Hand-over after the visit to the schools supplier.

They want a two-wheel robot car driven by a micro:bit card, as a classroom buggy for first programming lessons. They expect 10,000 a year. Schools buy whole class sets, so it has to be a cheap product.

What it must do:
- Follow a dark line, find the brighter side of a room, show coloured light along both sides, and beep.
- Take the common four-pin ultrasonic ranger, facing forward (2.54 mm pitch: supply, trigger, echo, ground).
- Reach 0.3 m/s on a level floor with fresh cells, and climb a 10 degree ramp.
- Cross the edge of a 2 mm play mat.
- Run three hours on a set of ordinary AA cells (at most 14.5 x 50.5 mm each), at 4.5 V and about 2 W. Cells are changed without tools.

The card is theirs: 51.6 x 42 x 1.6 mm, with 40 edge contacts at 1.27 mm pitch. Some lessons want it lying flat, others standing upright. Pupils change it over themselves, without tools. Upright, it may be plugged in facing either way, and both must work. With the display facing back, a child standing behind the car, eyes 1.2 m up, must see all of it from 1.2 m away. Allow 50 N for a pupil pushing the card in.

The storage trays have pockets 130 mm long, 115 mm wide and 85 mm deep, and the car goes in with its card upright. A full tray is carried by a child, so please keep each car under 220 g with cells.

It lives indoors on vinyl, wood and thin carpet, among fluff and hair. It will be picked up by whatever sticks out, and it will fall off a 0.7 m table. Cells will be put in backwards and contacts will be shorted. Neither may do harm. One switch must cut the cells off from everything.

# The design

I start with the loads. At the 220 g limit the car weighs 2.16 N. A 10 degree ramp takes 2.16 × sin 10° = 0.375 N, and I allow 0.15 N for rolling and drag, so the wheels must push about 0.52 N. Apart from falls, the heaviest load isn't driving at all. It is the 50 N thumb pushing the card in, and that sizes the frame.

**Motors, wheels and the height of the frame**

Two driven wheels steer by their difference in speed, so I need no steering gear. The common moulded hobby gearmotor weighs about 30 g. Two of them in place of two 9.7 g N20 units would bring this car from 195 g to about 235 g, over the limit. So I take the N20 frame, 12 x 10 mm, with a 105:1 spur gearbox. On three cells, after losses, I expect 150 rpm free, 0.015 N m lasting and 0.05 N m at stall.

At 150 rpm, 0.3 m/s needs a wheel of at least 38 mm. The ramp needs 0.52 / 2 × 0.023 = 0.006 N m a wheel, well inside 0.015. A 30:1 box would last at only 0.0043 N m and be overloaded on the ramp. A 298:1 box would crawl at 0.13 m/s.

Height settles the wheel. The motors lie directly on a 1.6 mm frame, so its underside is 6.6 mm below the axle. A 12.7 mm steel ball under the nose, with a 1.8 mm housing base, needs 14.5 mm there, hence a wheel over 42 mm. I choose 46 mm. That puts the underside 16.4 mm up and leaves 1.9 mm between base and ball for the ribs that carry it. I prefer a ball to a swivelling wheel, which kicks the nose sideways each time the car reverses.

**One board as frame, and a second deck for the cells**

The circuit needs a board anyway, so the FR4 board is the chassis. A moulded tray would add a tool, screws and wires. Board tracks do the work of a harness. Only four short tinned copper wires are added, from the motor tags to the board.

The bought holder for three AA cells side by side is 58 x 48 x 16.5 mm. Under the frame it would touch the floor, since only 16.4 mm is free. Between the motors there are 26 mm from tag to tag. On the frame ahead of the motors, with the card socket and a flat card in front of it, the car grows to about 140 mm. So the cells go on a deck over the motors. Two 12 mm brass pillars carry it, which clears the 11.5 mm motor brackets by 0.5 mm, and they also bring the current down. Their wafer heads, 0.8 mm high, fit in the 1 mm space under the holder's floor. A 9 mm ledge behind the holder takes the switch.

The pillars stand in one row, so the deck overhangs fore and aft. A 20 N thumb on the ledge, 33 mm behind them, pulls about 130 N on each M2.5 screw (20 × 33 / 2 / 2.5), or 39 MPa, which steel bears.

The slide switch is rated 0.1 A, so it works the gates of two back-to-back transistors that also block reversed cells. A resettable fuse holds 1.5 A and trips at 3 A.

**A card that lies or stands**

An upright socket soldered to the frame would be simplest, but then the card can never lie flat. I fit a right-angle socket on feet, 6.2 mm up to the slot's middle. A flat card then has 5.4 mm under it, enough for its 4.8 mm battery plug. For the upright position a small adapter board slides into the same socket and carries a second, upright one. The card's narrow contacts work on one face only, so the adapter wires them straight to one row of its socket and mirrored to the other. Two analogue switches sort out P0 and P1.

The thumb presses at 45.4 mm ahead of the axle, and the ball stands at 63. The ball takes 36 N and each wheel 7 N. The frame bends most at the front end of the socket's feet, at 36.2 mm: 36 × 26.8 = 965 N mm over a section 42 x 1.6 mm gives 54 MPa. FR4 breaks at about 350 MPa.

**Edges that children grab**

Six lamps a side run out along two curved arms, with a light sensor at each tip, 53 mm apart so that left and right differ. An arm is about 7 mm wide at its narrowest and 61 mm long from the end of its slot. A 5 N prod at the tip would bend it 8 mm. A 7.8 mm disc of board ties it to the nose 55.5 mm ahead of the axle, leaving 34 mm free and about 2 mm of bend.

**Holding motors, wheels and ball**

At 20,000 a year, moulded ABS pays for the brackets and hubs. Each bracket spans its motor, with two M2 screws from below into sunk nuts. Holding the motor would take only 11.4 mm of bracket, but that would leave the last gears open beside the wheel, where hair can reach them, and that may be the hair of a child lying beside the car. So each bracket runs on 5.4 mm, up to the gearbox's front plate, and covers them, for a little more ABS. Two small crush ribs press on the gearbox and should yield at about 9 N each, 18 N together. A wheel pushed up with 7.8 N (thumb plus own weight) levers the motor against the roof with 7.8 × 30.7 / 15.4 = 15.5 N, so the motor stays down while the ribs are new, though narrowly. How far creep slackens them is to be worked out. The screws have a dry locking patch, because liquid thread lock cracks ABS.

The hub is pressed on the flatted shaft, and a moulded natural rubber tyre is stretched over a bead on its rim. The caster housing is acetal, since it must both slide on steel and spring open. Its fingers end 2.75 mm above the floor, which lets the mat pass. The ball snaps out for cleaning.

**Assembly and service**

Solder the sockets and switch. Lay the motors on the frame, add brackets, nuts and screws, and solder the four wires. Fit the caster and ball. Build the deck, pillars first, because the holder covers their upper screws, then stand it on the frame and screw it from below. Press on the wheels, then add cells, adapter and card. Changing a motor means taking off the deck by two screws and the bracket by two more, unsoldering two wires and pulling the wheel.

**Check against the brief**

- Size: met, at 118 x 103 x 75 mm with the card upright, against 130 x 115 x 85.
- Mass: met by the sum of the parts, about 195 g of the 220 allowed.
- Speed: met by calculation, 0.36 m/s free and about 0.35 with drag, where 0.3 is asked.
- Ramp: met by calculation, 0.006 N m needed against 0.015.
- Mat edge: to be tested. The lowest fixed point clears the floor by 2.75 mm, but the ball needs a push of about 0.7 N (0.62 × tan 47°), plus friction, to climb 2 mm.
- Thin carpet, fluff and hair: to be tested, with the drag measured against the 0.15 N allowed.
- Supply: met, three AA cells at 4.5 V, about 0.45 A at rated torque, or 2 W. They lift out by hand.
- Three hours: to be tested. It asks 2 Wh of each cell, close to what an alkaline gives at that current.
- Card changed over without tools: met for upright. Flat is to be tested. A raised head on a caster screw would clear the body of the card's reset button by only 0.2 mm, less than the play in the socket allows. So the two caster screws have countersunk heads, flush with the board, which opens the gap to 1.8 mm (0.2 + 1.6) and costs a countersink at each hole. The button's 4.6 mm knob still clears the board by only 0.8 mm (5.4 − 4.6), so whether a push on the flat card resets it is to be tested. If it does, the board needs a rest under the card. Working when it faces either way: to be tested.
- Display from behind: met. The holder's edge starts to cover the lowest row below about 37 degrees, or about 40 with the play in both sockets, and the child looks down at 42 or more.
- Card push: met by calculation for frame and ball (1.8 MPa on its acetal ribs, which yield near 60), with the thumb in the middle. For the brackets it rests on the ribs' estimated yield, and the flat socket's mouth takes about 110 N (50 × 17 / 7.8); both are to be tested. A thumb about 14 mm off the middle puts some 15 N on one wheel, which would flatten its ribs further (15 × 30.7 / 15.4 = 30 N against 18), and beyond that the car tips unless it is held. The flattening is a miss, and the bracket needs stronger ribs.
- Line following: to be tested, with sensor faces about 9 mm above the floor.
- Light finding, side lamps, beeper and ranger: places and circuit are set, but the parts aren't in the model yet; to be tested. The common ranger is made for 5 V and gets the cells' 4.5 V, so it needs a step-up converter.
- One switch: it turns off both transistors, and only a tiny leakage still drains the cells. The buyer must say whether that counts as cut off.
- Reversed cells, shorts, lifting by any part that sticks out, and the table fall: to be tested.
- Cost: not costed; parts and moulds must be priced before release.

One weak spot stays open. The brackets cover the last gears but leave the hub's turning boss within reach, and at stall it can pull hair with 0.05 / 0.0032 = 16 N. A collar on the bracket must shield it, and its pull on hair is to be tested.

Others are open too. A hard fall may flatten the crush ribs further and leave a motor 0.1 mm of play, and the fall test must show whether that does harm. The middle cell has no clip, only its spring, so it needs a strap against falls. White lamps with both motors stalled draw 1.6 A, just over what the fuse holds, so the car's code must dim them. The line sensors share pins with the card's buttons, so their lamps stay dark until a program turns them on. The centre of mass lies about 18 mm ahead of the axle and roughly 30 mm up, so a full-power start on a grippy floor can lift the nose for a moment, and the code blocks for the motors must ramp up.

design.py (build123d, millimetres) builds the pieces and their assembly, and ends with product, the parts list, where each made piece names the folder of its shop programs. Its other words: bodies: what moves as one, the first standing still; joins: how the copies of a body hold; joints: a tree, each at 0 in the pose drawn; holds_by: the pair that keeps a setting, or hand, or load; flexible: thin and springy; couples: gears, screws, belts and cables; rolls: how it runs on the floor; springs: their two ends; cables: drawn only; order: each copy with the way it comes from, and how far; show: about six seconds of the product at work; slack: loose by nature, but captive; along: threaded on before the wire is fixed; yearly: how many are made in a year; spec: the ratings, loads, sizes and flows of such a product; drives: what moves each axis; tolerances: datums, sizes and fits that matter, by piece. Part 1 of 2:

FILE: design.py
"""Two-wheel micro:bit buggy with a right-angle card adapter. x is its right, y is forward; the origin is on the floor under the axle."""

from math import asin, cos, degrees, pi, radians, sin, sqrt, tan

from build123d import *


SIDES = (-1, 1)  # left, right; or rear, front
UP = (Align.CENTER, Align.CENTER, Align.MIN)
DOWN = (Align.CENTER, Align.CENTER, Align.MAX)
DRAFT = 0.5
ROOT_R = 0.6  # inside corners of mouldings
BOARD_T = 1.6

# Wheels
WHEEL_D = 46
WHEEL_X = 46.2  # middle of the tread
WHEEL_TURN = 27
TYRE_W = 9.6
TYRE_SHOULDER = 1.2
TYRE_CROWN = 0.3
TYRE_STRETCH = 0.7  # on the radius; the bore is drawn as moulded and the tread as fitted
SEAM_W, SEAM_H = 0.3, 0.1
RIM_D = 40
RIM_LIP, INNER_LIP = 0.4, 0.6  # the hub stands out of the tyre
HUB_WALL, HUB_DRAFT = 1.6, 1
DISH = 1.8
BEAD_W, BEAD_H = 1.4, 0.6  # keeps the tyre on the rim
BOSS_D, BOSS_END = 6.4, -5.2
HUB_HOLES, HUB_HOLE_D, HUB_HOLE_R = 8, 3.5, 11.8
RIB_T, RIB_END = 0.9, -0.2
RIB_STEP_R, RIB_STEP_W, RIB_STEP_END = 14, 0.8, -2.8  # the ribs step up before the rim
BORE_PLAY, CRUSH, CRUSH_R, CRUSH_FROM = 0.1, 0.15, 0.3, 0  # two crush ribs press the shaft on its flat

# Gearmotors, N20 frame; the shaft points along z from the front plate
MOTOR_X = 39.6
MOTOR_W, MOTOR_H = 12, 10
GEARBOX_L, CAN_L, CAP_L = 9.1, 15, 1.4
FRONT_PLATE_T, PLATE_T, MID_PLATE = 1, 0.8, -5.2
POST_D, POST_AT = 2.2, (4.2, 3.4)
SHAFT_D, SHAFT_FLAT, SHAFT_L = 3, 2.5, 10
BUSH_D, BUSH_H = 4, 1
FACE_HOLE_D, FACE_HOLES_APART = 1.6, 9
TAG_Y, TAG_T, TAG_W, TAG_L = 4, 0.3, 1.6, 2.5
MODULE, PINION_TEETH, GEAR_TEETH = 0.15, 10, 32  # four stages, 105 to 1
STAGE = GEAR_TEETH / PINION_TEETH
LAY_R, LAY_ANGLE, LAY_PIN_D = MODULE * (PINION_TEETH + GEAR_TEETH) / 2, 145, 0.6
GEAR_T, GEAR_PLAY = 0.8, 0.05
FIRST_GEAR_Z, SECOND_GEAR_Z, THIRD_GEAR_Z, LAST_GEAR_Z = -7.2, -5.15, -4.05, -3.05
LAY_PINION_L, CENTRE_PINION_L = 2.2, 1.25
SPINDLE_D = 1
LINK_D, LINK_X, LINK_BEND, LINK_REACH = 0.6, 11, 1, 4  # motor links

# Heights
AXLE_Z = WHEEL_D / 2
CHASSIS_TOP = AXLE_Z - MOTOR_H / 2
CHASSIS_Z = CHASSIS_TOP - BOARD_T
PILLAR_L, PILLAR_AF, PILLAR_M = 12, 5, 2.5
DECK_Z = CHASSIS_TOP + PILLAR_L
DECK_TOP = DECK_Z + BOARD_T
LEAD_OUT = 1  # soldered leads stand out under their board

# Fasteners: ISO 7045, ISO 4032, wafer and countersunk heads; the screws have a dry locking patch, since liquid thread lock cracks ABS
M2_CLEAR, M25_CLEAR = 2.2, 2.7
NUT_AF, NUT_H, NUT_PLAY = 4, 1.6, 0.1
M2_L, PILLAR_SCREW_L = 6, 6
WAFER_D, WAFER_H = 5, 0.8  # the pillars' screws clamp each board on bare metal
SINK_D, SINK_H, SINK_HEAD_D = 4.4, 1.2, 3.8  # the caster's screws lie flush with the board, under a flat card's reset button
EAR_D, EAR_H, NUT_SEAT = 7, 3.4, 1.4

# Motor brackets
BRACKET_X, BRACKET_HOLE_Y = 27.2, 9.3
BRACKET_IN, BRACKET_OUT = 4.4, MOTOR_X - BRACKET_X  # from the holes along the motor, out to the front plate to cover the last gears
BRACKET_W, BRACKET_H, BRACKET_R = 14.5, 11.5, 1
EAR_BLEND, EAR_EDGE_R = 1.2, 0.4
BRACKET_PLAY, ROOF_PLAY, TUNNEL_R = 0.16, 0.1, 0.5
BRACKET_NIP = 0.15  # the screws close this gap under the ears and flatten two crush ribs on the gearbox's back plate; drawn before they do
NIP_Y, NIP_L, NIP_TIP, NIP_FLANK = 4.9, 2, 0.06, 25  # the ribs stand beside the legs and yield at about 9 N each, so the roof stays flat
KEY_W, KEY_H = 2, 0.65  # ribs between the gearbox plates

# Caster
CASTER_Y, CASTER_HOLE_X = 63, 11.5
BALL_D, BALL_PLAY = 12.7, 0.15
CASTER_WALL, CASTER_BASE = 2, 1.8
CASTER_MOUTH_D, CASTER_REACH = 11.6, 3.6  # fingers past the ball's equator; it snaps in and out with about 30 N
CASTER_SLIT, CASTER_COLLAR, SHUT_OFF = 3, 5, 3  # the cup is a closed ring up to the collar's height
CASTER_RIB_T, CASTER_RIB_R = 1.2, 4.6

# Chassis board
CHASSIS_HALF, CHASSIS_REAR, CHASSIS_CORNER = 40, -13.1, 9
TAIL_HALF, TAIL_Y, NOTCH_Y, NOTCH_X = 6.4, -12.6, -8, 21.8
ARM_OUTER_R, ARM_INNER_X, ARM_BEND_Y, ARM_INNER_R = 360, 29, 45, 105
ARM_END_Y, ARM_TIP_Y = 86, 89.3
SLOT_Y, BODY_HALF = 32.5, 21
NOSE_Y, NOSE_SHOULDER, NOSE_FLANK = 90.3, (12.5, 82), (18.6, 69)
TIE_AT, TIE_D = (26, 55.5), 7.8
LOBE_AT, LOBE_D = (20, 53), 8.4
ROUTER_R = 0.8
ARM_HOLES, ARM_HOLE_D = ((31.8, 39.4), (23.8, 85.2)), 1.2
NOSE_HOLE = (7.9, 83.3)
RGB_AT = ((34.6, 24), (34.3, 34), (33.7, 43.8), (32.8, 53.6), (31.3, 63.4), (29.2, 73.2))
RGB_CAPACITORS_AT = ((36.4, 29), (35.2, 49), (31.8, 68.7))
LIGHT_SENSOR_AT = (26.4, 86.4)
SENSOR_CLIP_Y, SENSOR_CLIP_D = 1.9, 2.5  # TCRT5000
LINE_SENSOR_AT, BUZZER_AT, ACCESSORY_Y = (6.6, 75.5), (0, 45), 81.5

# Cell holder for IEC LR6 cells, bought with its contacts riveted in
HOLDER_L, HOLDER_W, HOLDER_H, HOLDER_R = 58, 48, 16.5, 6.5
HOLDER_Y = 10.3
END_WALL, SIDE_WALL, WALL_EDGE_R = 1.8, 1.15, 0.4
HOLDER_FOOT, FLOOR_T = 1, 1.1  # it stands on a rim, and its closed floor lies between the cells and the pillars' live screws
FLOOR_TOP = HOLDER_FOOT + FLOOR_T
CELL_D, CELL_L, CELL_PITCH = 14.3, 50.3, 15.5
PIP_D, PIP_H, CELL_CAP_D = 5.1, 1.2, 10.4
CELL_Z = FLOOR_TOP + CELL_D / 2
BAY_HALF = HOLDER_L / 2 - END_WALL
BAY_R = HOLDER_W / 2 - SIDE_WALL - CELL_PITCH
CLIP_FROM, CLIP_TO, CLIP_ANGLE = 7.5, 24, 45
DIVIDER_T, DIVIDER_H, DIVIDER_LOW, DIVIDER_SLOPE = 0.8, 15.6, 5, 33
HOLDER_BOSS_D, DIVIDER_FROM = 6, 4  # two mounting holes between the cells
RECESS_D, RECESS = 7.3, 0.8
LEAD_HOLES_X, LEAD_HOLE_Z, LEAD_HOLE_D = (-9.9, -5.7), 4.2, 3
PILLAR_X = 15.3

# Contacts
STRIP_T, STRIP_W, STRIP_PLAY = 0.3, 5.6, 0.05  # sunk flush in the end walls
TERMINAL_PIN_W, TERMINAL_HOLE_D = 1.2, 1.5
EYELET_D, EYELET_T, EYELET_FLANGE_D, EYELET_HOLE_D = 3, 0.3, 5.2, 3.1
DOME_D, DOME_TOP_D, DOME_H, DOME_EDGE = 9, 4.2, 0.8, 0.1  # a cell's pip rides up the plus contact's slope
PETAL_W, PETAL_CURL = 1.9, 0.8
EYELET_GRIP = END_WALL - RECESS
SPRING_WIRE, SPRING_R, SPRING_TOP_R, SPRING_TURNS = 0.6, 5.3, 3.8, 3  # the turns nest
SPRING_TIP_R = 1.6  # the last turn winds inward on the cell's end
SPRING_OFFSET, SPRING_EYE_R = 2.4, 1.85  # its eye lies beside the cell's axis
SPRING_FREE = 11
SPRING_FITTED = 2 * BAY_HALF - CELL_L - DOME_H
SPRING_PRESS = 0.1
PLUS_ENDS = ((-CELL_PITCH, -1), (0, 1), (CELL_PITCH, -1))  # each cell's x, and the end wall that its plus faces
PLUS_EYES = PLUS_ENDS
SPRING_EYES = tuple((x - SPRING_OFFSET, -end) for x, end in PLUS_ENDS)
TERMINAL_EYES = (PLUS_EYES[0], SPRING_EYES[2])
LINK_SPAN = CELL_PITCH + SPRING_OFFSET
LINK_MIDDLES = ((CELL_PITCH - LINK_SPAN / 2, -1), (-LINK_SPAN / 2, 1))

# Battery board
LEDGE, DECK_R = 9, 3.5
SWITCH_Y = -32.5  # from the middle of the holder
FUSE_AT, LAMP_RESISTOR_AT, LAMP_AT = (-9.7, SWITCH_Y), (9, SWITCH_Y), (14.7, SWITCH_Y - 2)
SWITCH_L, SWITCH_W, SWITCH_H = 8.6, 4.5, 4.4
SWITCH_TRAVEL, LEVER_W, LEVER_H, LEVER_L = 2, 2, 2, 2
SWITCH_SHELL = 0.4
SWITCH_PINS, SWITCH_PIN_HOLE = (-2, 0, 2), 0.9
SWITCH_LEGS, SWITCH_LEG_HOLE = (-4.1, 4.1), 1.5

# Card sockets: micro:bit edge connector, 2 x 40 ways at 1.27
WAYS, PITCH = 40, 1.27
WAY_X = [(k - (WAYS - 1) / 2) * PITCH for k in range(WAYS)]
FLAT_SOCKET_L, FLAT_SOCKET_T, SLOT_H = 54.6, 7.6, 6.2  # it stands on feet, so that a card lying in it clears the chassis
SOCKET_L, SOCKET_T = 56.9, 9.2
CARD_SLOT_L, CARD_SLOT_W, CARD_SLOT_DEPTH = 52, 1.8, 7.8
CELL_WINDOW_W, CELL_WINDOW = 0.8, (1.7, 3.4)
CONTACT_W, CONTACT_T, CONTACT_PRESS = 0.4, 0.3, 0.1
FLAT_SOCKET_DEPTH, SOCKET_MOUTH_Y = 14, 36.2
PIN_ROW_FIRST, PIN_ROW_PITCH, PIN_HOLE_D = 0.5, 1.9, 0.8  # behind the body
UPRIGHT_SOCKET_H, TAIL_REACH = 14, 6.2

# micro:bit card
CARD_W, CARD_H, CARD_R = 51.6, 42, 3
RING_X, RING_Y, RING_D = (-21.59, -11.43, 0, 11.43, 21.59), 6.5, 4
MATRIX_Y, MATRIX_PITCH = 21.6, 4
BUTTON_X, BUTTON_Y, BUTTON_W, BUTTON_H = 20, 22, 6.2, 3.3
KNOB_D, KNOB_H = 3.6, 2.6
BUTTON_SEAT, KNOB_FLANGE_D, KNOB_FLANGE_T = 2, 4.6, 0.8
RESET_AT, BATTERY_PLUG_AT = (-10.3, 38.6), (-19, 38.8)
CARD_Y = 45.4

# Adapter board
ADAPTER_Y = SOCKET_MOUTH_Y - CARD_SLOT_DEPTH
ADAPTER_Z = CHASSIS_TOP + SLOT_H - BOARD_T / 2
ADAPTER_W, ADAPTER_L, TONGUE_L, ADAPTER_R = 59, 29, 10.3, 2
BEVEL_ANGLE, BEVEL_L = 20, 1.1
CARD_Z = ADAPTER_Z + BOARD_T + UPRIGHT_SOCKET_H - CARD_SLOT_DEPTH


def lean(height, angle=DRAFT):
    """What a drafted wall gives way over a height."""
    return height * tan(radians(angle))


def polar(radius, angle):
    return radius * cos(radians(angle)), radius * sin(radians(angle))


def both(*points):
    """Points of the right side, and their mirror images."""
    return [(side * x, y) for side in SIDES for x, y in points]


def arm_sweep(y):
    """The angle by which an arm has turned inward at y."""
    return degrees(asin(y / ARM_OUTER_R))


def pin_row(way, upper):
    """How far behind the flat socket's body a pin goes down."""
    return PIN_ROW_FIRST + PIN_ROW_PITCH * (2 * upper + way % 2)


def wall_seat(x, end):
    """A contact's place on the inner face of an end wall: z into the holder, y up."""
    return Location(Plane((x, end * BAY_HALF, CELL_Z), x_dir=(end, 0, 0), z_dir=(0, -end * cos(radians(DRAFT)), sin(radians(DRAFT)))))


SOCKET_BACK_Y = SOCKET_MOUTH_Y - FLAT_SOCKET_DEPTH
SOCKET_PINS = [(x, SOCKET_BACK_Y - pin_row(way, upper)) for upper in (1, 0) for way, x in enumerate(WAY_X)]
BRACKET_HOLES = both((BRACKET_X, -BRACKET_HOLE_Y), (BRACKET_X, BRACKET_HOLE_Y))
NIP_X = MOTOR_X - GEARBOX_L + PLATE_T / 2 - BRACKET_X
CASTER_HOLES = both((CASTER_HOLE_X, CASTER_Y))
PILLARS = both((PILLAR_X, HOLDER_Y))
HOLDER_HOLES = both((CELL_PITCH / 2, 0))
MOTOR_LINK_Y = TAG_Y + (TAG_T + LINK_D) / 2
MOTOR_LINKS = both((LINK_X, -MOTOR_LINK_Y), (LINK_X, MOTOR_LINK_Y))
MOTOR_LINK_H = AXLE_Z - CHASSIS_Z + LEAD_OUT
TERMINAL_L = CELL_Z + BOARD_T + LEAD_OUT
TERMINAL_HOLES = [(x, end * (BAY_HALF + STRIP_T / 2 - lean(CELL_Z))) for x, end in TERMINAL_EYES]


# Boards


def chassis_outline():
    arm_outer = lambda y: (CHASSIS_HALF - ARM_OUTER_R + sqrt(ARM_OUTER_R**2 - y**2), y)
    arm_inner = lambda y: (ARM_INNER_X - ARM_INNER_R + sqrt(ARM_INNER_R**2 - (y - ARM_BEND_Y) ** 2), y)
    slot_r = (ARM_INNER_X - BODY_HALF) / 2
    with BuildSketch() as outline:
        with BuildLine():
            FilletPolyline((0, TAIL_Y), (TAIL_HALF, TAIL_Y), (TAIL_HALF, NOTCH_Y), (NOTCH_X, NOTCH_Y), (NOTCH_X, CHASSIS_REAR), (CHASSIS_HALF - CHASSIS_CORNER, CHASSIS_REAR), radius=2)
            RadiusArc((CHASSIS_HALF - CHASSIS_CORNER, CHASSIS_REAR), (CHASSIS_HALF, CHASSIS_REAR + CHASSIS_CORNER), -CHASSIS_CORNER)
            Line((CHASSIS_HALF, CHASSIS_REAR + CHASSIS_CORNER), arm_outer(0))
            RadiusArc(arm_outer(0), arm_outer(ARM_END_Y), -ARM_OUTER_R)
            ThreePointArc(arm_outer(ARM_END_Y), ((arm_outer(ARM_END_Y)[0] + arm_inner(ARM_END_Y)[0]) / 2, ARM_TIP_Y), arm_inner(ARM_END_Y))
            RadiusArc(arm_inner(ARM_END_Y), arm_inner(ARM_BEND_Y), ARM_INNER_R)
            Line(arm_inner(ARM_BEND_Y), (ARM_INNER_X, SLOT_Y))
            ThreePointArc((ARM_INNER_X, SLOT_Y), (BODY_HALF + slot_r, SLOT_Y - slot_r), (BODY_HALF, SLOT_Y))
            Line((BODY_HALF, SLOT_Y), (BODY_HALF, LOBE_AT[1]))
            ThreePointArc((BODY_HALF, LOBE_AT[1]), NOSE_FLANK, NOSE_SHOULDER)
            TangentArc((0, NOSE_Y), NOSE_SHOULDER, tangent=(1, 0))
            Line((0, NOSE_Y), (0, TAIL_Y))
        make_face()
        with Locations(TIE_AT):
            Circle(TIE_D / 2)  # ties the arm to the nose
        with Locations(LOBE_AT):
            Circle(LOBE_D / 2)
        mirror(about=Plane.YZ)
        offset(amount=ROUTER_R)
        offset(amount=-ROUTER_R)  # inside corners keep the router's radius
    return outline.sketch


def make_chassis_board():
    with BuildPart() as board:
        extrude(chassis_outline(), amount=BOARD_T, dir=(0, 0, 1))
        with Locations(*[(x, y, BOARD_T) for x, y in CASTER_HOLES]):
            Cone(1, SINK_D / 2, SINK_H, align=DOWN, mode=Mode.SUBTRACT)  # countersinks
        for d, places in ((M2_CLEAR, BRACKET_HOLES + CASTER_HOLES + both(NOSE_HOLE)), (M25_CLEAR, PILLARS), (ARM_HOLE_D, both(*ARM_HOLES)), (PIN_HOLE_D, SOCKET_PINS + MOTOR_LINKS),
                          (SENSOR_CLIP_D, both(*[(LINE_SENSOR_AT[0], LINE_SENSOR_AT[1] + side * SENSOR_CLIP_Y) for side in SIDES]))):
            with Locations(*places):
                Hole(d / 2)
    return board.part


def battery_outline():
    with BuildSketch() as outline:
        with Locations((0, -LEDGE / 2)):
            Rectangle(HOLDER_W, HOLDER_L + LEDGE)
        fillet(outline.vertices().group_by(Axis.Y)[0], DECK_R)
        fillet(outline.vertices().group_by(Axis.Y)[-1], 1)
    return outline.sketch


def make_battery_board():
    with BuildPart() as board:
        extrude(battery_outline(), amount=BOARD_T)
        for d, places in ((M25_CLEAR, both((PILLAR_X, 0))), (M2_CLEAR, HOLDER_HOLES), (TERMINAL_HOLE_D, TERMINAL_HOLES),
                          (SWITCH_PIN_HOLE, [(x, SWITCH_Y) for x in SWITCH_PINS]), (SWITCH_LEG_HOLE, [(x, SWITCH_Y) for x in SWITCH_LEGS])):
            with Locations(*places):
                Hole(d / 2)
    return board.part


def adapter_outline():
    with BuildSketch() as outline:
        Rectangle(CARD_W, ADAPTER_L, align=(Align.CENTER, Align.MIN))  # the tongue is a micro:bit edge
        with Locations((0, TONGUE_L)):
            RectangleRounded(ADAPTER_W, ADAPTER_L - TONGUE_L, ADAPTER_R, align=(Align.CENTER, Align.MIN))
        fillet([v for v in outline.vertices() if abs(abs(v.X) - CARD_W / 2) < 0.01 and abs(v.Y - TONGUE_L) < 0.01], 1)
        fillet(outline.vertices().group_by(Axis.Y)[0], 0.5)
    return outline.sketch


def make_adapter_board():
    with BuildPart() as board:
        extrude(adapter_outline(), amount=BOARD_T)
        with Locations(*[(x, RING_Y) for x in RING_X]):
            Hole(RING_D / 2)
        with BuildSketch(Plane.YZ):
            Polygon((0, 0), (BEVEL_L, 0), (0, lean(BEVEL_L, BEVEL_ANGLE)), align=None)
            Polygon((0, BOARD_T), (0, BOARD_T - lean(BEVEL_L, BEVEL_ANGLE)), (BEVEL_L, BOARD_T), align=None)
        extrude(amount=CARD_W, both=True, mode=Mode.SUBTRACT)
    return board.part


# Wheels


def d_section(play=0):
    """The N20 shaft: 3 across, 2.5 over the flat."""
    with BuildSketch() as section:
        Circle((SHAFT_D + play) / 2)
        with Locations((0, SHAFT_FLAT - SHAFT_D / 2)):
            Rectangle(SHAFT_D, SHAFT_D, align=(Align.CENTER, Align.MIN), mode=Mode.SUBTRACT)
    return section.sketch


def make_hub():
    rim, face, back = RIM_D / 2, TYRE_W / 2 + RIM_LIP, -TYRE_W / 2 - INNER_LIP
    inner, floor = rim - HUB_WALL, face - DISH
    dish = lambda r: floor + DISH * (r / (rim - 1)) ** 2
    with BuildPart() as hub:
        with BuildSketch(Plane.XZ) as section:
            with BuildLine():
                TangentArc((0, floor), (rim - 1, face), tangent=(1, 0))
                Polyline((rim - 1, face), (rim - lean(face, HUB_DRAFT), face), (rim, BEAD_W / 2), (rim + BEAD_H, BEAD_W / 4), (rim + BEAD_H, -BEAD_W / 4), (rim, -BEAD_W / 2),
                         (rim - lean(-back, HUB_DRAFT), back), (inner + lean(TYRE_W, HUB_DRAFT), back), (inner, dish(inner) - HUB_WALL))
                ThreePointArc((inner, dish(inner) - HUB_WALL), (inner / 2, dish(inner / 2) - HUB_WALL), (BOSS_D / 2, dish(BOSS_D / 2) - HUB_WALL))
                Polyline((BOSS_D / 2, dish(BOSS_D / 2) - HUB_WALL), (BOSS_D / 2 - lean(TYRE_W, HUB_DRAFT), BOSS_END), (0, BOSS_END), (0, floor))
            make_face()
            fillet(section.vertices().group_by(Axis.Y)[-1].sort_by(Axis.X)[-1], 0.6)
            fillet([section.vertices().sort_by_distance((r, dish(r) - HUB_WALL, 0))[0] for r in (BOSS_D / 2, inner)], ROOT_R)
        revolve(axis=Axis.Z)
        with BuildPart(mode=Mode.PRIVATE) as rib:
            with BuildSketch(Plane.YZ.offset(BOSS_D / 2 - 1)):
                root = RIB_T / 2 + lean(face - RIB_STEP_END)
                Polygon((-RIB_T / 2, RIB_STEP_END), (RIB_T / 2, RIB_STEP_END), (root, face), (-root, face), align=None)
            extrude(amount=rim - BOSS_D / 2)
            with BuildSketch(Plane.XZ):
                Polygon((0, floor - 0.9), (rim, face - 0.9), (rim, face), (0, face), align=None)
                Polygon((0, RIB_STEP_END), (RIB_STEP_R + RIB_STEP_W, RIB_STEP_END), (RIB_STEP_R, RIB_END), (0, RIB_END), align=None)
            extrude(amount=RIB_T, both=True, mode=Mode.SUBTRACT)
        with PolarLocations(0, HUB_HOLES, start_angle=180 / HUB_HOLES):
            add(rib.part)
        with PolarLocations(HUB_HOLE_R, HUB_HOLES):
            Hole(HUB_HOLE_D / 2)
        extrude(d_section(BORE_PLAY), amount=TYRE_W, both=True, mode=Mode.SUBTRACT)
        with Locations(*[(*polar(SHAFT_D / 2 - CRUSH + CRUSH_R, 270 + side * 50), CRUSH_FROM) for side in SIDES]):
            Cylinder(CRUSH_R, floor - CRUSH_FROM, align=UP)
            Cone(0.05, CRUSH_R, 1, align=DOWN)
        with Locations((0, 0, BOSS_END)):
            Cone(SHAFT_D / 2 + 0.4, 0.4, SHAFT_D / 2, align=UP, mode=Mode.SUBTRACT)  # lead-in
    return hub.part


def make_tyre():
    bore, tread, half = RIM_D / 2 - TYRE_STRETCH, WHEEL_D / 2 - SEAM_H, TYRE_W / 2
    with BuildPart() as tyre:
        with BuildSketch(Plane.XZ) as section:
            with BuildLine():
                Polyline((tread, SEAM_W / 2), (tread + SEAM_H, SEAM_W / 2), (tread + SEAM_H, 0), (bore + BEAD_H, 0), (bore + BEAD_H, BEAD_W / 4), (bore, BEAD_W / 2), (bore, half), (tread - TYRE_CROWN, half))
                TangentArc((tread, SEAM_W / 2), (tread - TYRE_CROWN, half), tangent=(0, 1))
            make_face()
            fillet(section.vertices().group_by(Axis.Y)[-1].sort_by(Axis.X)[-1], TYRE_SHOULDER)
            mirror(about=Plane.XZ)
        revolve(axis=Axis.Z)
    return tyre.part


# Gearmotors


def teeth(count, turn):
    """A spur gear's outline, with a tooth at the angle turn; straight flanks"""
    pitch_r, flank = MODULE * count / 2, ((-1.25, 0.8), (0, 0.68), (1, 0.25))
    steps = [(h, -w) for h, w in flank] + list(reversed(flank))
    with BuildSketch() as outline:
        Polygon(*[polar(pitch_r + h * MODULE, turn + 360 * k / count + w * 360 / (pi * count)) for k in range(count) for h, w in steps], align=None)
    return outline.sketch


def make_gearbox_frame():
    with BuildPart() as frame:
        for z, t in ((0, FRONT_PLATE_T), (MID_PLATE, PLATE_T), (PLATE_T - GEARBOX_L, PLATE_T)):
            with BuildSketch(Plane.XY.offset(z)):
                RectangleRounded(MOTOR_W, MOTOR_H, 0.8)
            extrude(amount=-t)
        with Locations((*polar(LAY_R, LAY_ANGLE), MID_PLATE)):
            Cylinder(1.1, PLATE_T, align=DOWN, mode=Mode.SUBTRACT)  # the second pinion passes the middle plate
        with Locations(POST_AT, (-POST_AT[0], -POST_AT[1])):
            Cylinder(POST_D / 2, GEARBOX_L, align=DOWN)
        with PolarLocations(LAY_R, 2, start_angle=LAY_ANGLE):
            Cylinder(LAY_PIN_D / 2, GEARBOX_L, align=DOWN)
        with Locations((0, 0, MID_PLATE)):
            Cylinder(LAY_PIN_D / 2, LAST_GEAR_Z - MID_PLATE - GEAR_PLAY, align=UP)
        Cylinder(BUSH_D / 2, BUSH_H, align=UP)
        Cylinder(SHAFT_D / 2 + 0.02, 2 * BUSH_H, mode=Mode.SUBTRACT)
        with GridLocations(FACE_HOLES_APART, 0, 2, 1):
            Cylinder(FACE_HOLE_D / 2, FRONT_PLATE_T, align=DOWN, mode=Mode.SUBTRACT)
        with Locations((0, 0, -GEARBOX_L)):
            Cylinder(1.1, PLATE_T, align=UP, mode=Mode.SUBTRACT)
    return frame.part


def can_section():
    with BuildSketch() as section:
        Circle(MOTOR_W / 2)
        Rectangle(MOTOR_W, MOTOR_H, mode=Mode.INTERSECT)
    return section.sketch


def make_motor_can():
    with BuildPart() as can:
        extrude(can_section(), amount=CAP_L - CAN_L)
        with Locations(*[(x, y, -CAN_L / 2) for x in (-1.2, 1.2) for y in (-MOTOR_H / 2, MOTOR_H / 2)]):
            Box(0.7, 0.4, 5, mode=Mode.SUBTRACT)  # dents that locate the magnets
        Hole(SPINDLE_D / 2 + 0.02)
    return can.part


def make_motor_cap():
    with BuildPart() as cap:
        extrude(can_section(), amount=-CAP_L)
        Cylinder(2.5, CAP_L + 1, align=DOWN)
    return cap.part


def make_motor_tag():
    with BuildPart() as tag:
        Box(TAG_T, TAG_W, TAG_L, align=DOWN)
    return tag.part


def make_motor_rotor():
    with BuildPart() as rotor:
        with Locations((0, 0, FIRST_GEAR_Z)):
            Cylinder(SPINDLE_D / 2, FIRST_GEAR_Z + GEARBOX_L + CAN_L - CAP_L - GEAR_PLAY, align=DOWN)
        with BuildSketch(Plane.XY.offset(GEAR_PLAY - GEARBOX_L)):
            add(teeth(PINION_TEETH, LAY_ANGLE + 180 / PINION_TEETH))
        extrude(amount=MID_PLATE - PLATE_T + GEARBOX_L - 2 * GEAR_PLAY)
    return rotor.part


def cluster(pinion_length):
    with BuildPart() as gear:
        extrude(teeth(GEAR_TEETH, LAY_ANGLE), amount=GEAR_T)
        extrude(teeth(PINION_TEETH, LAY_ANGLE + 180 / PINION_TEETH), amount=GEAR_T + pinion_length)
        Hole(LAY_PIN_D / 2 + 0.02)
    return gear.part


def make_lay_gear():
    return cluster(LAY_PINION_L)


def make_centre_gear():
    return cluster(CENTRE_PINION_L - GEAR_PLAY)


def make_output_shaft():
    with BuildPart() as shaft:
        with BuildSketch(Plane.XY.offset(LAST_GEAR_Z)):
            add(teeth(GEAR_TEETH, LAY_ANGLE - WHEEL_TURN))
        extrude(amount=-LAST_GEAR_Z - FRONT_PLATE_T - GEAR_PLAY)
        with Locations((0, 0, LAST_GEAR_Z)):
            Cylinder(SHAFT_D / 2, WHEEL_X + BOSS_END - MOTOR_X - LAST_GEAR_Z, align=UP)
        extrude(d_section(), amount=SHAFT_L)
    return shaft.part


def make_motor_link():
    with BuildPart() as link:
        with BuildLine(Plane.XZ):
            FilletPolyline((0, 0), (0, MOTOR_LINK_H), (LINK_REACH, MOTOR_LINK_H), radius=LINK_BEND)
        with BuildSketch():
            Circle(LINK_D / 2)
        sweep()
    return link.part


def nut_trap():
    """The room of an M2 nut in an ear, and its screw's hole."""
    with BuildPart() as trap:
        with BuildSketch(Plane.XY.offset(NUT_SEAT)):
            RegularPolygon((NUT_AF + NUT_PLAY) / 2, 6, major_radius=False)
        extrude(amount=EAR_H - NUT_SEAT + EAR_BLEND)
        Cylinder(M2_CLEAR / 2, EAR_H, align=UP)
    return trap.part


def make_motor_bracket():
    key_x, roof = MOTOR_X + (MID_PLATE - GEARBOX_L) / 2 - BRACKET_X, MOTOR_H + ROOF_PLAY
    wall = BRACKET_W / 2 - lean(EAR_H + EAR_BLEND)
    with BuildPart(mode=Mode.PRIVATE) as ears:
        with BuildSketch():
            SlotCenterToCenter(2 * BRACKET_HOLE_Y, EAR_D, rotation=90)
        extrude(amount=EAR_H, taper=1)
        fillet(ears.edges().group_by(Axis.Z)[-1], EAR_EDGE_R)
        with BuildSketch(Plane.XY.offset(EAR_H)):  # blends up to the walls
            Rectangle(EAR_D - 2 * (EAR_EDGE_R + lean(EAR_H, 1)), 2 * (wall + EAR_BLEND))
        extrude(amount=EAR_BLEND, taper=1)
        with Locations(*[(0, side * (wall + EAR_BLEND), EAR_H + EAR_BLEND) for side in SIDES]):
            Cylinder(EAR_BLEND, EAR_D, rotation=(0, 90, 0), mode=Mode.SUBTRACT)
    with BuildPart() as bracket:
        with BuildSketch():
            with Locations(((BRACKET_OUT - BRACKET_IN) / 2, 0)):
                Rectangle(BRACKET_IN + BRACKET_OUT, BRACKET_W)
        extrude(amount=BRACKET_H, taper=DRAFT)
        fillet(bracket.edges().filter_by(Axis.X).group_by(Axis.Z)[-1], BRACKET_R)
        add(ears.part)
        with BuildSketch(Plane.YZ) as tunnel:
            Trapezoid(MOTOR_W + 2 * BRACKET_PLAY, roof, 90 - DRAFT, align=(Align.CENTER, Align.MIN))
            fillet(tunnel.vertices().group_by(Axis.Y)[-1], TUNNEL_R)
        extrude(amount=2 * BRACKET_OUT, both=True, mode=Mode.SUBTRACT)
        with BuildSketch():
            with Locations(*[(key_x, side * (MOTOR_W / 2 + BRACKET_PLAY)) for side in SIDES]):
                Rectangle(KEY_W, 2 * KEY_H)
        extrude(amount=roof, taper=-DRAFT)
        with BuildSketch(Plane.XY.offset(MOTOR_H - BRACKET_NIP)):
            with Locations(*[(NIP_X, side * NIP_Y) for side in SIDES]):
                Rectangle(NIP_L, NIP_TIP)
        extrude(amount=ROOF_PLAY + BRACKET_NIP, taper=-NIP_FLANK)
        with GridLocations(0, 2 * BRACKET_HOLE_Y, 1, 2):
            add(nut_trap(), mode=Mode.SUBTRACT)
    return bracket.part


# Caster: z points from the board to the floor

BALL_Z = CHASSIS_Z - BALL_D / 2
CUP_R = BALL_D / 2 + BALL_PLAY
BARB_Z = BALL_Z + sqrt(CUP_R**2 - (CASTER_MOUTH_D / 2) ** 2)


def caster_slits(start):
    """The cross between the four fingers, from the height start on."""
    top = BALL_Z + CASTER_REACH
    half = lambda z: CASTER_SLIT / 2 + lean(z, SHUT_OFF)
    with BuildPart() as slits:
        for plane in (Plane.XZ, Plane.YZ):
            with BuildSketch(plane):
                Polygon((-half(start), start), (half(start), start), (half(top), top), (-half(top), top), align=None)
            extrude(amount=2 * CUP_R, both=True)
    return slits.part


def make_caster_housing():
    outer, top = CUP_R + CASTER_WALL, BALL_Z + CASTER_REACH
    with BuildPart(mode=Mode.PRIVATE) as windows:
        Cone(CUP_R + lean(BALL_Z), CUP_R, BALL_Z, align=UP)
        add(caster_slits(0), mode=Mode.SUBTRACT)
    with BuildPart(mode=Mode.PRIVATE) as between:
        with Locations((0, 0, CASTER_BASE)):
            Cone(CUP_R + lean(BALL_Z), CUP_R + 2 * lean(BALL_Z), BALL_Z, align=UP)
        add(caster_slits(CASTER_BASE), mode=Mode.INTERSECT)
    with BuildPart(mode=Mode.PRIVATE) as ribs:
        for turn in (0, 90):
            with BuildSketch(Plane.XY.offset(CASTER_BASE)):
                Rectangle(2 * CASTER_RIB_R, CASTER_RIB_T, rotation=turn)
            extrude(amount=BALL_Z - CASTER_BASE, taper=DRAFT)
        with Locations((0, 0, BALL_Z)):
            Sphere(BALL_D / 2, rotation=(0, 0, 45), mode=Mode.SUBTRACT)
    with BuildPart() as housing:
        with BuildSketch(Plane.XZ):
            with BuildLine():
                Polyline((CASTER_MOUTH_D / 2, BARB_Z), (CASTER_MOUTH_D / 2 + 0.5, top), (outer - 0.4, top), (outer, BALL_Z), (outer + lean(BALL_Z), 0), (CUP_R + lean(BALL_Z), 0), (CUP_R, BALL_Z))
                RadiusArc((CUP_R, BALL_Z), (CASTER_MOUTH_D / 2, BARB_Z), -CUP_R)
            make_face()
        revolve(axis=Axis.Z)
        add(caster_slits(CASTER_COLLAR), mode=Mode.SUBTRACT)
        Cylinder(outer - 0.5, CASTER_BASE, align=UP)
        with BuildSketch():
            Rectangle(2 * CASTER_HOLE_X, EAR_D - 1)
        extrude(amount=CASTER_BASE)
        with GridLocations(2 * CASTER_HOLE_X, 0, 2, 1):
            Cone(EAR_D / 2, EAR_D / 2 - lean(EAR_H, 1), EAR_H, align=UP)
            add(nut_trap(), mode=Mode.SUBTRACT)
        add(windows.part, mode=Mode.SUBTRACT)  # the mould reaches the barbs through these
        add(between.part, mode=Mode.SUBTRACT)  # between the fingers the collar opens the other way
        add(ribs.part)
    return housing.part


def make_ball():
    with BuildPart() as ball:
        Sphere(BALL_D / 2)
    return ball.part


# Cell holder and its contacts

CLIP_TIP = (CELL_PITCH + polar(BAY_R, CLIP_ANGLE)[0], CELL_Z + polar(BAY_R, CLIP_ANGLE)[1])


def clip_undersides():
    """The room under the four clips, which opens downward through windows in the floor."""
    x, z = CLIP_TIP
    wall = CELL_PITCH + BAY_R
    with BuildPart() as room:
        with BuildSketch(Plane.XZ):
            with BuildLine():
                Polyline((x, z), (x - lean(z, SHUT_OFF), 0), (wall + lean(CELL_Z), 0), (wall, CELL_Z))
                RadiusArc((wall, CELL_Z), (x, z), -BAY_R)
            make_face()
        extrude(amount=-BAY_HALF)
        with BuildSketch(Plane.YZ):
            with Locations(((CLIP_FROM + CLIP_TO) / 2, 0)):
                Trapezoid(CLIP_TO - CLIP_FROM + 2 * lean(z, SHUT_OFF), z, 90 - SHUT_OFF, align=(Align.CENTER, Align.MIN))
        extrude(amount=HOLDER_W, mode=Mode.INTERSECT)
        mirror(about=Plane.XZ)
        mirror(about=Plane.YZ)
    return room.part


# Outlines of the contact strips: x, y and the corner's radius
LINK_CORNERS = [(x * (LINK_SPAN + STRIP_W) / 2, y * STRIP_W / 2, 2.5) for x, y in ((-1, -1), (1, -1), (1, 1), (-1, 1))]
TERMINAL_SIDE = [(TERMINAL_PIN_W / 2, -TERMINAL_L, 0.4), (TERMINAL_PIN_W / 2, FLOOR_TOP + 1 - CELL_Z, 0.5), (STRIP_W / 2, -STRIP_W / 2, 1), (STRIP_W / 2, STRIP_W / 2, 2.5)]
TERMINAL_CORNERS = TERMINAL_SIDE + [(-x, y, r) for x, y, r in reversed(TERMINAL_SIDE)]


def strip_outline(corners):
    with BuildSketch() as outline:
        Polygon(*[corner[:2] for corner in corners], align=None)
        for x, y, radius in corners:
            fillet(outline.vertices().sort_by_distance((x, y, 0))[0], radius)
    return outline.sketch


def make_cell_holder():
    half, wall, above = HOLDER_W / 2, CELL_PITCH + BAY_R, HOLDER_H - CELL_Z
    foot, sunk = BAY_HALF - (DIVIDER_H - DIVIDER_LOW) / tan(radians(DIVIDER_SLOPE)), BAY_HALF + STRIP_T
    with BuildPart(mode=Mode.PRIVATE) as divider:
        with BuildSketch(Plane.YZ):
            Polygon((DIVIDER_FROM, FLOOR_TOP), (sunk, FLOOR_TOP), (sunk, DIVIDER_H), (BAY_HALF, DIVIDER_H), (foot, DIVIDER_LOW), (DIVIDER_FROM, DIVIDER_LOW), align=None)
            mirror(about=Plane.YZ)
        extrude(amount=DIVIDER_T / 2, both=True)
    with BuildPart(mode=Mode.PRIVATE) as clips:
        with BuildSketch(Plane.XZ.offset(-CLIP_FROM)):
            with BuildLine():
                tip = (CELL_PITCH + polar(BAY_R + SIDE_WALL, CLIP_ANGLE)[0], CELL_Z + polar(BAY_R + SIDE_WALL, CLIP_ANGLE)[1])
                RadiusArc((wall, CELL_Z), CLIP_TIP, -BAY_R)
                Line(CLIP_TIP, tip)
                RadiusArc(tip, (half - lean(CELL_Z), CELL_Z), BAY_R + SIDE_WALL)
                Line((half - lean(CELL_Z), CELL_Z), (wall, CELL_Z))
            make_face()
        extrude(amount=CLIP_FROM - CLIP_TO)
        mirror(about=Plane.XZ)
        mirror(about=Plane.YZ)
    with BuildPart() as holder:
        with BuildSketch(Plane.XZ) as section:
            Trapezoid(HOLDER_W, HOLDER_H, 90 - DRAFT, align=(Align.CENTER, Align.MIN))
            fillet(section.vertices().group_by(Axis.Y)[-1], HOLDER_R)
        extrude(amount=HOLDER_L / 2, both=True)
        fillet([e for e in holder.edges() if abs(e.center().Y) > BAY_HALF and e.center().Z > HOLDER_FOOT], WALL_EDGE_R)
        with BuildSketch():
            Rectangle(2 * (wall - SIDE_WALL / 2), 2 * (BAY_HALF - SIDE_WALL / 2))
            with Locations(*HOLDER_HOLES):
                Circle(HOLDER_BOSS_D / 2, mode=Mode.SUBTRACT)
        extrude(amount=HOLDER_FOOT, mode=Mode.SUBTRACT)
        with BuildSketch(Plane.XY.offset(FLOOR_TOP)):
            Rectangle(2 * (wall - lean(CELL_Z - FLOOR_TOP)), 2 * (BAY_HALF - lean(CELL_Z - FLOOR_TOP)))
        with BuildSketch(Plane.XY.offset(CELL_Z)):
            Rectangle(2 * wall, 2 * BAY_HALF)
        loft(mode=Mode.SUBTRACT)
        with BuildSketch(Plane.YZ):
            Polygon((-BAY_HALF, CELL_Z), (BAY_HALF, CELL_Z), (BAY_HALF + lean(above), HOLDER_H), (-BAY_HALF - lean(above), HOLDER_H), align=None)
        extrude(amount=half, both=True, mode=Mode.SUBTRACT)
        add(clips.part)
        with GridLocations(CELL_PITCH, 0, 2, 1):
            add(divider.part)
        add(clip_undersides(), mode=Mode.SUBTRACT)
        for corners, places in ((LINK_CORNERS, LINK_MIDDLES), (TERMINAL_CORNERS, TERMINAL_EYES)):
            with BuildSketch(*[wall_seat(*at) * Pos(0, 0, STRIP_PLAY) for at in places]):
                add(strip_outline(corners))
                offset(amount=STRIP_PLAY)
            extrude(amount=-STRIP_T - STRIP_PLAY, mode=Mode.SUBTRACT)
        with Locations(*[wall_seat(*at) for at in PLUS_EYES + SPRING_EYES]):
            Cylinder(EYELET_HOLE_D / 2, END_WALL, align=DOWN, mode=Mode.SUBTRACT)
            with Locations((0, 0, -EYELET_GRIP)):
                Cylinder(RECESS_D / 2, END_WALL, align=DOWN, mode=Mode.SUBTRACT)
        with Locations(*[wall_seat(x, -1) * Pos(0, LEAD_HOLE_Z - CELL_Z, 1) for x in LEAD_HOLES_X]):
            Cylinder(LEAD_HOLE_D / 2, 2 * END_WALL, align=DOWN, mode=Mode.SUBTRACT)
        with Locations(*HOLDER_HOLES):
            Hole(M2_CLEAR / 2)
    return holder.part


def contact_strip(corners, eyes):
    with BuildPart() as strip:
        with BuildSketch():
            add(strip_outline(corners))
            with Locations(*eyes):
                Circle(EYELET_HOLE_D / 2, mode=Mode.SUBTRACT)
        extrude(amount=-STRIP_T)
    return strip.part


def make_series_link():
    return contact_strip(LINK_CORNERS, both((LINK_SPAN / 2, 0)))


def make_terminal():
    return contact_strip(TERMINAL_CORNERS, [(0, 0)])


def set_barrel(grip):
    """A hollow rivet's barrel, split and curled back in four petals."""
    with BuildPart() as barrel:
        with BuildSketch(Plane.XZ):
            with Locations((EYELET_D / 2 - EYELET_T + PETAL_CURL, -grip)):
                Circle(PETAL_CURL)
                Circle(PETAL_CURL - EYELET_T, mode=Mode.SUBTRACT)
                Rectangle(2 * PETAL_CURL, PETAL_CURL, align=(Align.CENTER, Align.MIN), mode=Mode.SUBTRACT)
        revolve(axis=Axis.Z)
        with BuildSketch():
            for turn in (20, 110):
                Rectangle(RECESS_D, PETAL_W, rotation=turn)
        extrude(amount=-grip - END_WALL, mode=Mode.INTERSECT)
        Cylinder(EYELET_D / 2, grip, align=DOWN)
        Cylinder(EYELET_D / 2 - EYELET_T, grip, align=DOWN, mode=Mode.SUBTRACT)
    return barrel.part


def make_eyelet():
    with BuildPart() as eyelet:
        Cylinder(EYELET_FLANGE_D / 2, EYELET_T, align=UP)
        Hole(EYELET_D / 2 - EYELET_T)
        add(set_barrel(EYELET_GRIP + SPRING_WIRE))
    return eyelet.part


def make_plus_contact():
    with BuildPart() as contact:
        Cylinder(DOME_D / 2, DOME_EDGE, align=UP)
        with Locations((0, 0, DOME_EDGE)):
            Cone(DOME_D / 2, DOME_TOP_D / 2, DOME_H - DOME_EDGE, align=UP)
        add(set_barrel(EYELET_GRIP))
    return contact.part


def make_cell_spring():
    """A conical coil on z, as fitted; its wire starts in an eye at x = SPRING_OFFSET."""
    low, top, last = SPRING_WIRE / 2, SPRING_FITTED + SPRING_PRESS - SPRING_WIRE / 2, int(360 * SPRING_TURNS)
    over = low + SPRING_WIRE + EYELET_T + 0.05  # clear of the eyelet's flange
    stations = ((0, SPRING_OFFSET + SPRING_EYE_R, low), (120, SPRING_R, low), (300, SPRING_R, over), (last, SPRING_TOP_R, top), (last + 360, SPRING_TIP_R, top))  # angle, radius, height
    points = [(SPRING_OFFSET + polar(SPRING_EYE_R, a)[0], polar(SPRING_EYE_R, a)[1], low) for a in range(-270, 0, 30)]
    for (a0, r0, z0), (a1, r1, z1) in zip(stations, stations[1:]):
        for a in range(a0, a1, 20):
            on = (a - a0) / (a1 - a0)
            points.append((*polar(r0 + (r1 - r0) * on, a), z0 + (z1 - z0) * on))
    with BuildPart() as spring:
        with BuildLine():
            path = Spline(*points)
        with BuildSketch(Plane(path @ 0, z_dir=path % 0)):
            Circle(SPRING_WIRE / 2)
        sweep()
    return spring.part


def make_cell():
    with BuildPart() as cell:
        Cylinder(CELL_D / 2, CELL_L - PIP_H, align=UP)
        fillet(cell.edges().filter_by(GeomType.CIRCLE), 0.9)
        Cylinder(PIP_D / 2, CELL_L, align=UP)
        fillet(cell.edges().group_by(Axis.Z)[-1], 0.4)
        with BuildSketch():  # the gap between the sleeve and the minus cap
            Circle(CELL_CAP_D / 2)
            Circle(CELL_CAP_D / 2 - 0.6, mode=Mode.SUBTRACT)
        extrude(amount=0.3, mode=Mode.SUBTRACT)
    return cell.part


# Slide switch: its lever points to -y


def make_switch_body():
    with BuildPart() as body:
        Box(SWITCH_L, SWITCH_W, SWITCH_H, align=UP)
        fillet(body.edges().filter_by(Axis.Y).group_by(Axis.Z)[-1], 0.4)
        with Locations((0, -SWITCH_W / 2, SWITCH_H / 2)):
            with GridLocations(SWITCH_L - 2 * SWITCH_SHELL, 0, 2, 1):  # seams between the shell's front and its ends
                Box(0.2, 2 * SWITCH_SHELL, SWITCH_H - 2 * SWITCH_SHELL, mode=Mode.SUBTRACT)
            Box(LEVER_W + SWITCH_TRAVEL, SWITCH_W, LEVER_H + 0.1, mode=Mode.SUBTRACT)
        with Locations(*[(x, 0) for x in SWITCH_PINS]):
            Box(0.6, 0.4, BOARD_T + LEAD_OUT, align=DOWN)
        with Locations(*[(x, 0) for x in SWITCH_LEGS]):
            Box(0.3, 1.1, BOARD_T + LEAD_OUT, align=DOWN)
    return body.part


def make_switch_lever():
    with BuildPart() as lever:
        with Locations((0, -0.05, SWITCH_H / 2)):
            Box(LEVER_W, SWITCH_W / 2 + LEVER_L, LEVER_H, align=(Align.CENTER, Align.MAX, Align.CENTER))
    return lever.part


# Card sockets: the card goes in from +z, and the body's back lies on z = 0


def socket_body(length, thickness, depth):
    near, far = CELL_WINDOW
    with BuildPart() as body:
        Box(length, thickness, depth, align=UP)
        with Locations((0, 0, depth)):
            Box(CARD_SLOT_L, CARD_SLOT_W, CARD_SLOT_DEPTH, align=DOWN, mode=Mode.SUBTRACT)
        chamfer([e for e in body.edges().group_by(Axis.Z)[-1] if abs(e.center().Y) < CARD_SLOT_W and abs(e.center().X) < CARD_SLOT_L / 2 + 0.1], 0.4)
        with BuildSketch(Plane.XY.offset(depth)):
            with Locations(*[(x, side * (near + far) / 2) for x in WAY_X for side in SIDES]):
                Rectangle(CELL_WINDOW_W, far - near)
        extrude(amount=-depth, mode=Mode.SUBTRACT)
        with Locations((0, 0, depth - 1.5)):
            Box(WAY_X[-1] - WAY_X[0] + CELL_WINDOW_W, 2 * near, CARD_SLOT_DEPTH - 1.5, align=DOWN, mode=Mode.SUBTRACT)
    return body.part


def make_chassis_socket():
    with BuildPart() as body:
        add(socket_body(FLAT_SOCKET_L, FLAT_SOCKET_T, FLAT_SOCKET_DEPTH))
        with Locations(*[(side * (FLAT_SOCKET_L / 2 - 1), SLOT_H, 0) for side in SIDES]):
            Box(2, 7.8, 4.5, align=(Align.CENTER, Align.MAX, Align.MAX))  # cheeks beside the pins
        chamfer(body.edges().filter_by(Axis.X).group_by(Axis.Z)[0].group_by(Axis.Y)[0], 1.2)
        with Locations(*[(side * 9, SLOT_H, 0) for side in SIDES]):
            Box(3, SLOT_H - FLAT_SOCKET_T / 2, FLAT_SOCKET_DEPTH, align=(Align.CENTER, Align.MAX, Align.MIN))  # feet
    return body.part


def make_adapter_socket():
    with BuildPart() as body:
        add(socket_body(SOCKET_L, SOCKET_T, UPRIGHT_SOCKET_H))
        with Locations(*[(side * SOCKET_L / 2, 0, UPRIGHT_SOCKET_H) for side in SIDES]):
            Box(2, 3.6, UPRIGHT_SOCKET_H - 3, align=DOWN, mode=Mode.SUBTRACT)  # grooves down the ends
    return body.part


def contact_section(side, depth, tail):
    """A contact in the y z plane: its tail, its stem along the window, and its tip bowed toward the card"""
    stem, tip = side * (CELL_WINDOW[1] - CONTACT_T / 2), side * (BOARD_T / 2 + CONTACT_T / 2 - CONTACT_PRESS)
    line = [*tail, (stem, depth - 7), (tip, depth - 3.6), (tip, depth - 3), (side * 2.2, depth - 1.2)]
    with BuildSketch(Plane.YZ) as section:
        with BuildLine():
            Polyline(*line)
            offset(amount=CONTACT_T / 2, kind=Kind.INTERSECTION)
        make_face()
    return section.sketch


def make_chassis_contacts():
    foot = SLOT_H + BOARD_T + LEAD_OUT
    with BuildPart() as contacts:
        for upper, side in ((1, -1), (0, 1)):
            for way in (0, 1):
                back, stem = -pin_row(way, upper), side * (CELL_WINDOW[1] - CONTACT_T / 2)
                one = extrude(contact_section(side, FLAT_SOCKET_DEPTH, [(foot, back), (stem, back)]), amount=CONTACT_W / 2, both=True, mode=Mode.PRIVATE)
                with Locations(*[(x, 0) for x in WAY_X[way::2]]):
                    add(one)
    return contacts.part


def make_adapter_contacts():
    with BuildPart() as contacts:
        for side in SIDES:
            stem = side * (CELL_WINDOW[1] - CONTACT_T / 2)
            one = extrude(contact_section(side, UPRIGHT_SOCKET_H, [(side * TAIL_REACH, -CONTACT_T / 2), (stem, -CONTACT_T / 2)]), amount=CONTACT_W / 2, both=True, mode=Mode.PRIVATE)
            with Locations(*[(x, 0) for x in WAY_X]):
                add(one)
    return contacts.part


# micro:bit: its finger edge lies on y = 0 and its display faces +z


def make_card_board():
    with BuildPart() as board:
        with BuildSketch() as outline:
            Rectangle(CARD_W, CARD_H, align=(Align.CENTER, Align.MIN))
            fillet(outline.vertices().group_by(Axis.Y)[-1], CARD_R)
            fillet(outline.vertices().group_by(Axis.Y)[0], 1)
            with Locations(*[(x, RING_Y) for x in RING_X]):
                Circle(RING_D / 2, mode=Mode.SUBTRACT)
            with Locations(*both((3.5, CARD_H - 1.8), (2.4, CARD_H - 4.2), (24.5, BUTTON_Y))):
                Circle(0.45, mode=Mode.SUBTRACT)
        extrude(amount=BOARD_T)
        for at, size, turn in (((13, 27), 6, 45), ((-15, 24), 5, 45), ((17, 17), 2, 0), ((17, 13), 2, 0)):
            with Locations(at):
                Box(size, size, 0.9, rotation=(0, 0, turn), align=DOWN)  # processor, USB bridge, compass, accelerometer
    return board.part

def make_card_led():
    with BuildPart() as led:
        Box(1, 1.9, 0.3, align=UP)
        with BuildSketch(Plane.XY.offset(0.3)):
            Rectangle(1, 1.3)
        extrude(amount=0.45, taper=8)
    return led.part


def make_button_body():
    with BuildPart() as body:
        with BuildSketch():
            RectangleRounded(BUTTON_W, BUTTON_W, 0.5)
        extrude(amount=BUTTON_H)
        with Locations((0, 0, BUTTON_H)), GridLocations(4.4, 4.4, 2, 2):
            Cylinder(0.5, 0.3, align=UP)
        with GridLocations(4.4, BUTTON_W + 1, 2, 2):
            Box(0.7, 1.2, 0.6, align=UP)
        with Locations((0, 0, BUTTON_SEAT)):
            Cylinder(KNOB_FLANGE_D / 2 + 0.05, KNOB_FLANGE_T, align=UP, mode=Mode.SUBTRACT)
            Cylinder(KNOB_D / 2 + 0.05, BUTTON_H, align=UP, mode=Mode.SUBTRACT)
    return body.part


def make_button_cap():
    with BuildPart() as cap:
        Cylinder(KNOB_FLANGE_D / 2, KNOB_FLANGE_T, align=UP)
        Cone(KNOB_D / 2, KNOB_D / 2 - 0.15, KNOB_H, align=UP)
        fillet(cap.edges().group_by(Axis.Z)[-1], 0.3)
    return cap.part


def make_usb_socket():
    """Micro-USB B; its mouth faces +y."""
    with BuildPart() as socket:
        for less, depth, mode in ((0, 5.5, Mode.ADD), (0.3, 4, Mode.SUBTRACT)):
            with BuildSketch(Plane.XZ) as section:
                with Locations((0, 1.3)):
                    Rectangle(7.5 - 2 * less, 2.6 - 2 * less)
                chamfer(section.vertices().group_by(Axis.Y)[0], 0.9 - less / 2)
                fillet(section.vertices().group_by(Axis.Y)[-1], 0.6 - less)
            extrude(amount=depth, mode=mode)
        with Locations((0, -2.5, 1.6)):
            Box(5, 3.6, 0.6)
    return socket.part


def make_battery_plug():
    """JST PH, two ways; its mouth faces +y."""
    with BuildPart() as plug:
        Box(7.9, 6, 4.8, align=UP)
        with Locations((0, 1, 2.4)):
            Box(6.3, 5, 3.4, mode=Mode.SUBTRACT)
        with Locations((0, 1.5, 4.8)):
            Box(2.6, 4, 2, mode=Mode.SUBTRACT)
        with Locations(*[(side, 0, 2) for side in SIDES]):
            Box(0.5, 4, 0.5)
    return plug.part


# Fasteners


def pan_screw(d, length, head_d, head_h):
    with BuildPart() as screw:
        Cylinder(head_d / 2, head_h, align=UP)
        fillet(screw.edges().group_by(Axis.Z)[-1], 0.55 * head_h)
        Cylinder(d / 2, length, align=DOWN)
        chamfer(screw.edges().group_by(Axis.Z)[0], 0.12 * d)
        with Locations((0, 0, head_h)):
            for turn in (0, 90):
                Box(d, d / 4, 0.6 * head_h, rotation=(0, 0, turn), align=DOWN, mode=Mode.SUBTRACT)
    return screw.part


def make_m2_screw():
    return pan_screw(2, M2_L, 4, 1.6)


def make_pillar_screw():
    return pan_screw(PILLAR_M, PILLAR_SCREW_L, WAFER_D, WAFER_H)


def make_caster_screw():
    """M2 with a countersunk head; its top lies on z = 0."""
    with BuildPart() as screw:
        with BuildSketch(Plane.XZ):
            Polygon((0, -M2_L), (0.76, -M2_L), (1, 0.24 - M2_L), (1, -SINK_H), (SINK_HEAD_D / 2, (SINK_HEAD_D - SINK_D) / 2), (SINK_HEAD_D / 2, 0), (0, 0), align=None)
        revolve(axis=Axis.Z)
        for turn in (0, 90):
            Box(2, 0.5, 0.7, rotation=(0, 0, turn), align=DOWN, mode=Mode.SUBTRACT)
    return screw.part


def hexagon(flats, height, bore):
    with BuildPart() as part:
        Cylinder(0.59 * flats, height, align=UP)
        chamfer(part.edges().filter_by(GeomType.CIRCLE), 0.08 * flats)
        with BuildSketch():
            RegularPolygon(flats / 2, 6, major_radius=False)
        extrude(amount=height, mode=Mode.INTERSECT)
        Hole(bore / 2)
    return part.part


def make_nut():
    return hexagon(NUT_AF, NUT_H, 2)


def make_pillar():
    return hexagon(PILLAR_AF, PILLAR_L, PILLAR_M)


# Places

FLIP = Rot(180, 0, 0)
MOTOR = {side: Location(Plane((side * MOTOR_X, 0, AXLE_Z), x_dir=(0, side, 0), z_dir=(side, 0, 0))) for side in SIDES}
SHAFT = {side: MOTOR[side] * Rot(0, 0, WHEEL_TURN) for side in SIDES}
WHEEL = {side: SHAFT[side] * Pos(0, 0, WHEEL_X - MOTOR_X) for side in SIDES}
LAY_GEARS = (Pos(*polar(LAY_R, LAY_ANGLE), FIRST_GEAR_Z), Pos(*polar(-LAY_R, LAY_ANGLE), THIRD_GEAR_Z))
HOLDER = Pos(0, HOLDER_Y, DECK_TOP)
CHASSIS_SOCKET = Location((0, SOCKET_BACK_Y, CHASSIS_TOP + SLOT_H), (-90, 0, 0))
ADAPTER_SOCKET = Pos(0, CARD_Y, ADAPTER_Z + BOARD_T + CONTACT_T)
CARD = Location((0, CARD_Y + BOARD_T / 2, CARD_Z + CONTACT_T), (90, 0, 0))
CARD_BACK = Rot(0, 180, 0)
BUTTONS = [CARD * Pos(side * BUTTON_X, BUTTON_Y, BOARD_T) for side in SIDES] + [CARD * Pos(*RESET_AT) * CARD_BACK]

if __name__ == "__main__":
    hub, tyre, bracket, motor_link = make_hub(), make_tyre(), make_motor_bracket(), make_motor_link()
    frame, can, cap, tag = make_gearbox_frame(), make_motor_can(), make_motor_cap(), make_motor_tag()
    rotor, lay_gear, centre_gear, shaft = make_motor_rotor(), make_lay_gear(), make_centre_gear(), make_output_shaft()
    link, terminal, eyelet, plus_contact, spring = make_series_link(), make_terminal(), make_eyelet(), make_plus_contact(), make_cell_spring()
    screw, nut, pillar, pillar_screw, cell = make_m2_screw(), make_nut(), make_pillar(), make_pillar_screw(), make_cell()
    caster_screw = make_caster_screw()
    led, button, button_cap = make_card_led(), make_button_body(), make_button_cap()
    assembly = Compound(children=[
        Location((0, 0, CHASSIS_Z)) * make_chassis_board(),  # Chassis board-1
        CHASSIS_SOCKET * make_chassis_socket(),  # Chassis socket-1
        CHASSIS_SOCKET * make_chassis_contacts(),  # Chassis socket contacts-1
        *[MOTOR[side] * frame for side in SIDES],  # Gearbox frame
        *[MOTOR[side] * Pos(0, 0, -GEARBOX_L) * can for side in SIDES],  # Motor can
        *[MOTOR[side] * Pos(0, 0, CAP_L - CAN_L - GEARBOX_L) * cap for side in SIDES],  # Motor cap
        *[MOTOR[side] * Pos(pole * TAG_Y, 0, -CAN_L - GEARBOX_L) * tag for side in SIDES for pole in (-side, side)],  # Motor tag
        *[MOTOR[side] * rotor for side in SIDES],  # Motor rotor
        *[MOTOR[side] * place * lay_gear for side in SIDES for place in LAY_GEARS],  # Lay gear
        *[MOTOR[side] * Pos(0, 0, SECOND_GEAR_Z) * centre_gear for side in SIDES],  # Centre gear
        *[SHAFT[side] * shaft for side in SIDES],  # Output shaft
        *[Location((x, y, CHASSIS_Z - LEAD_OUT), (0, 0, 180 * (x < 0))) * motor_link for x, y in MOTOR_LINKS],  # Motor link
        *[Location((side * BRACKET_X, 0, CHASSIS_TOP + BRACKET_NIP), (0, 0, 180 * (side < 0))) * bracket for side in SIDES],  # Motor bracket
        *[Pos(x, y, CHASSIS_Z) * FLIP * screw for x, y in BRACKET_HOLES],  # M2 screw, locking patch
        *[Pos(x, y, CHASSIS_TOP + BRACKET_NIP + NUT_SEAT) * nut for x, y in BRACKET_HOLES],  # M2 nut
        *[WHEEL[side] * hub for side in SIDES],  # Wheel hub
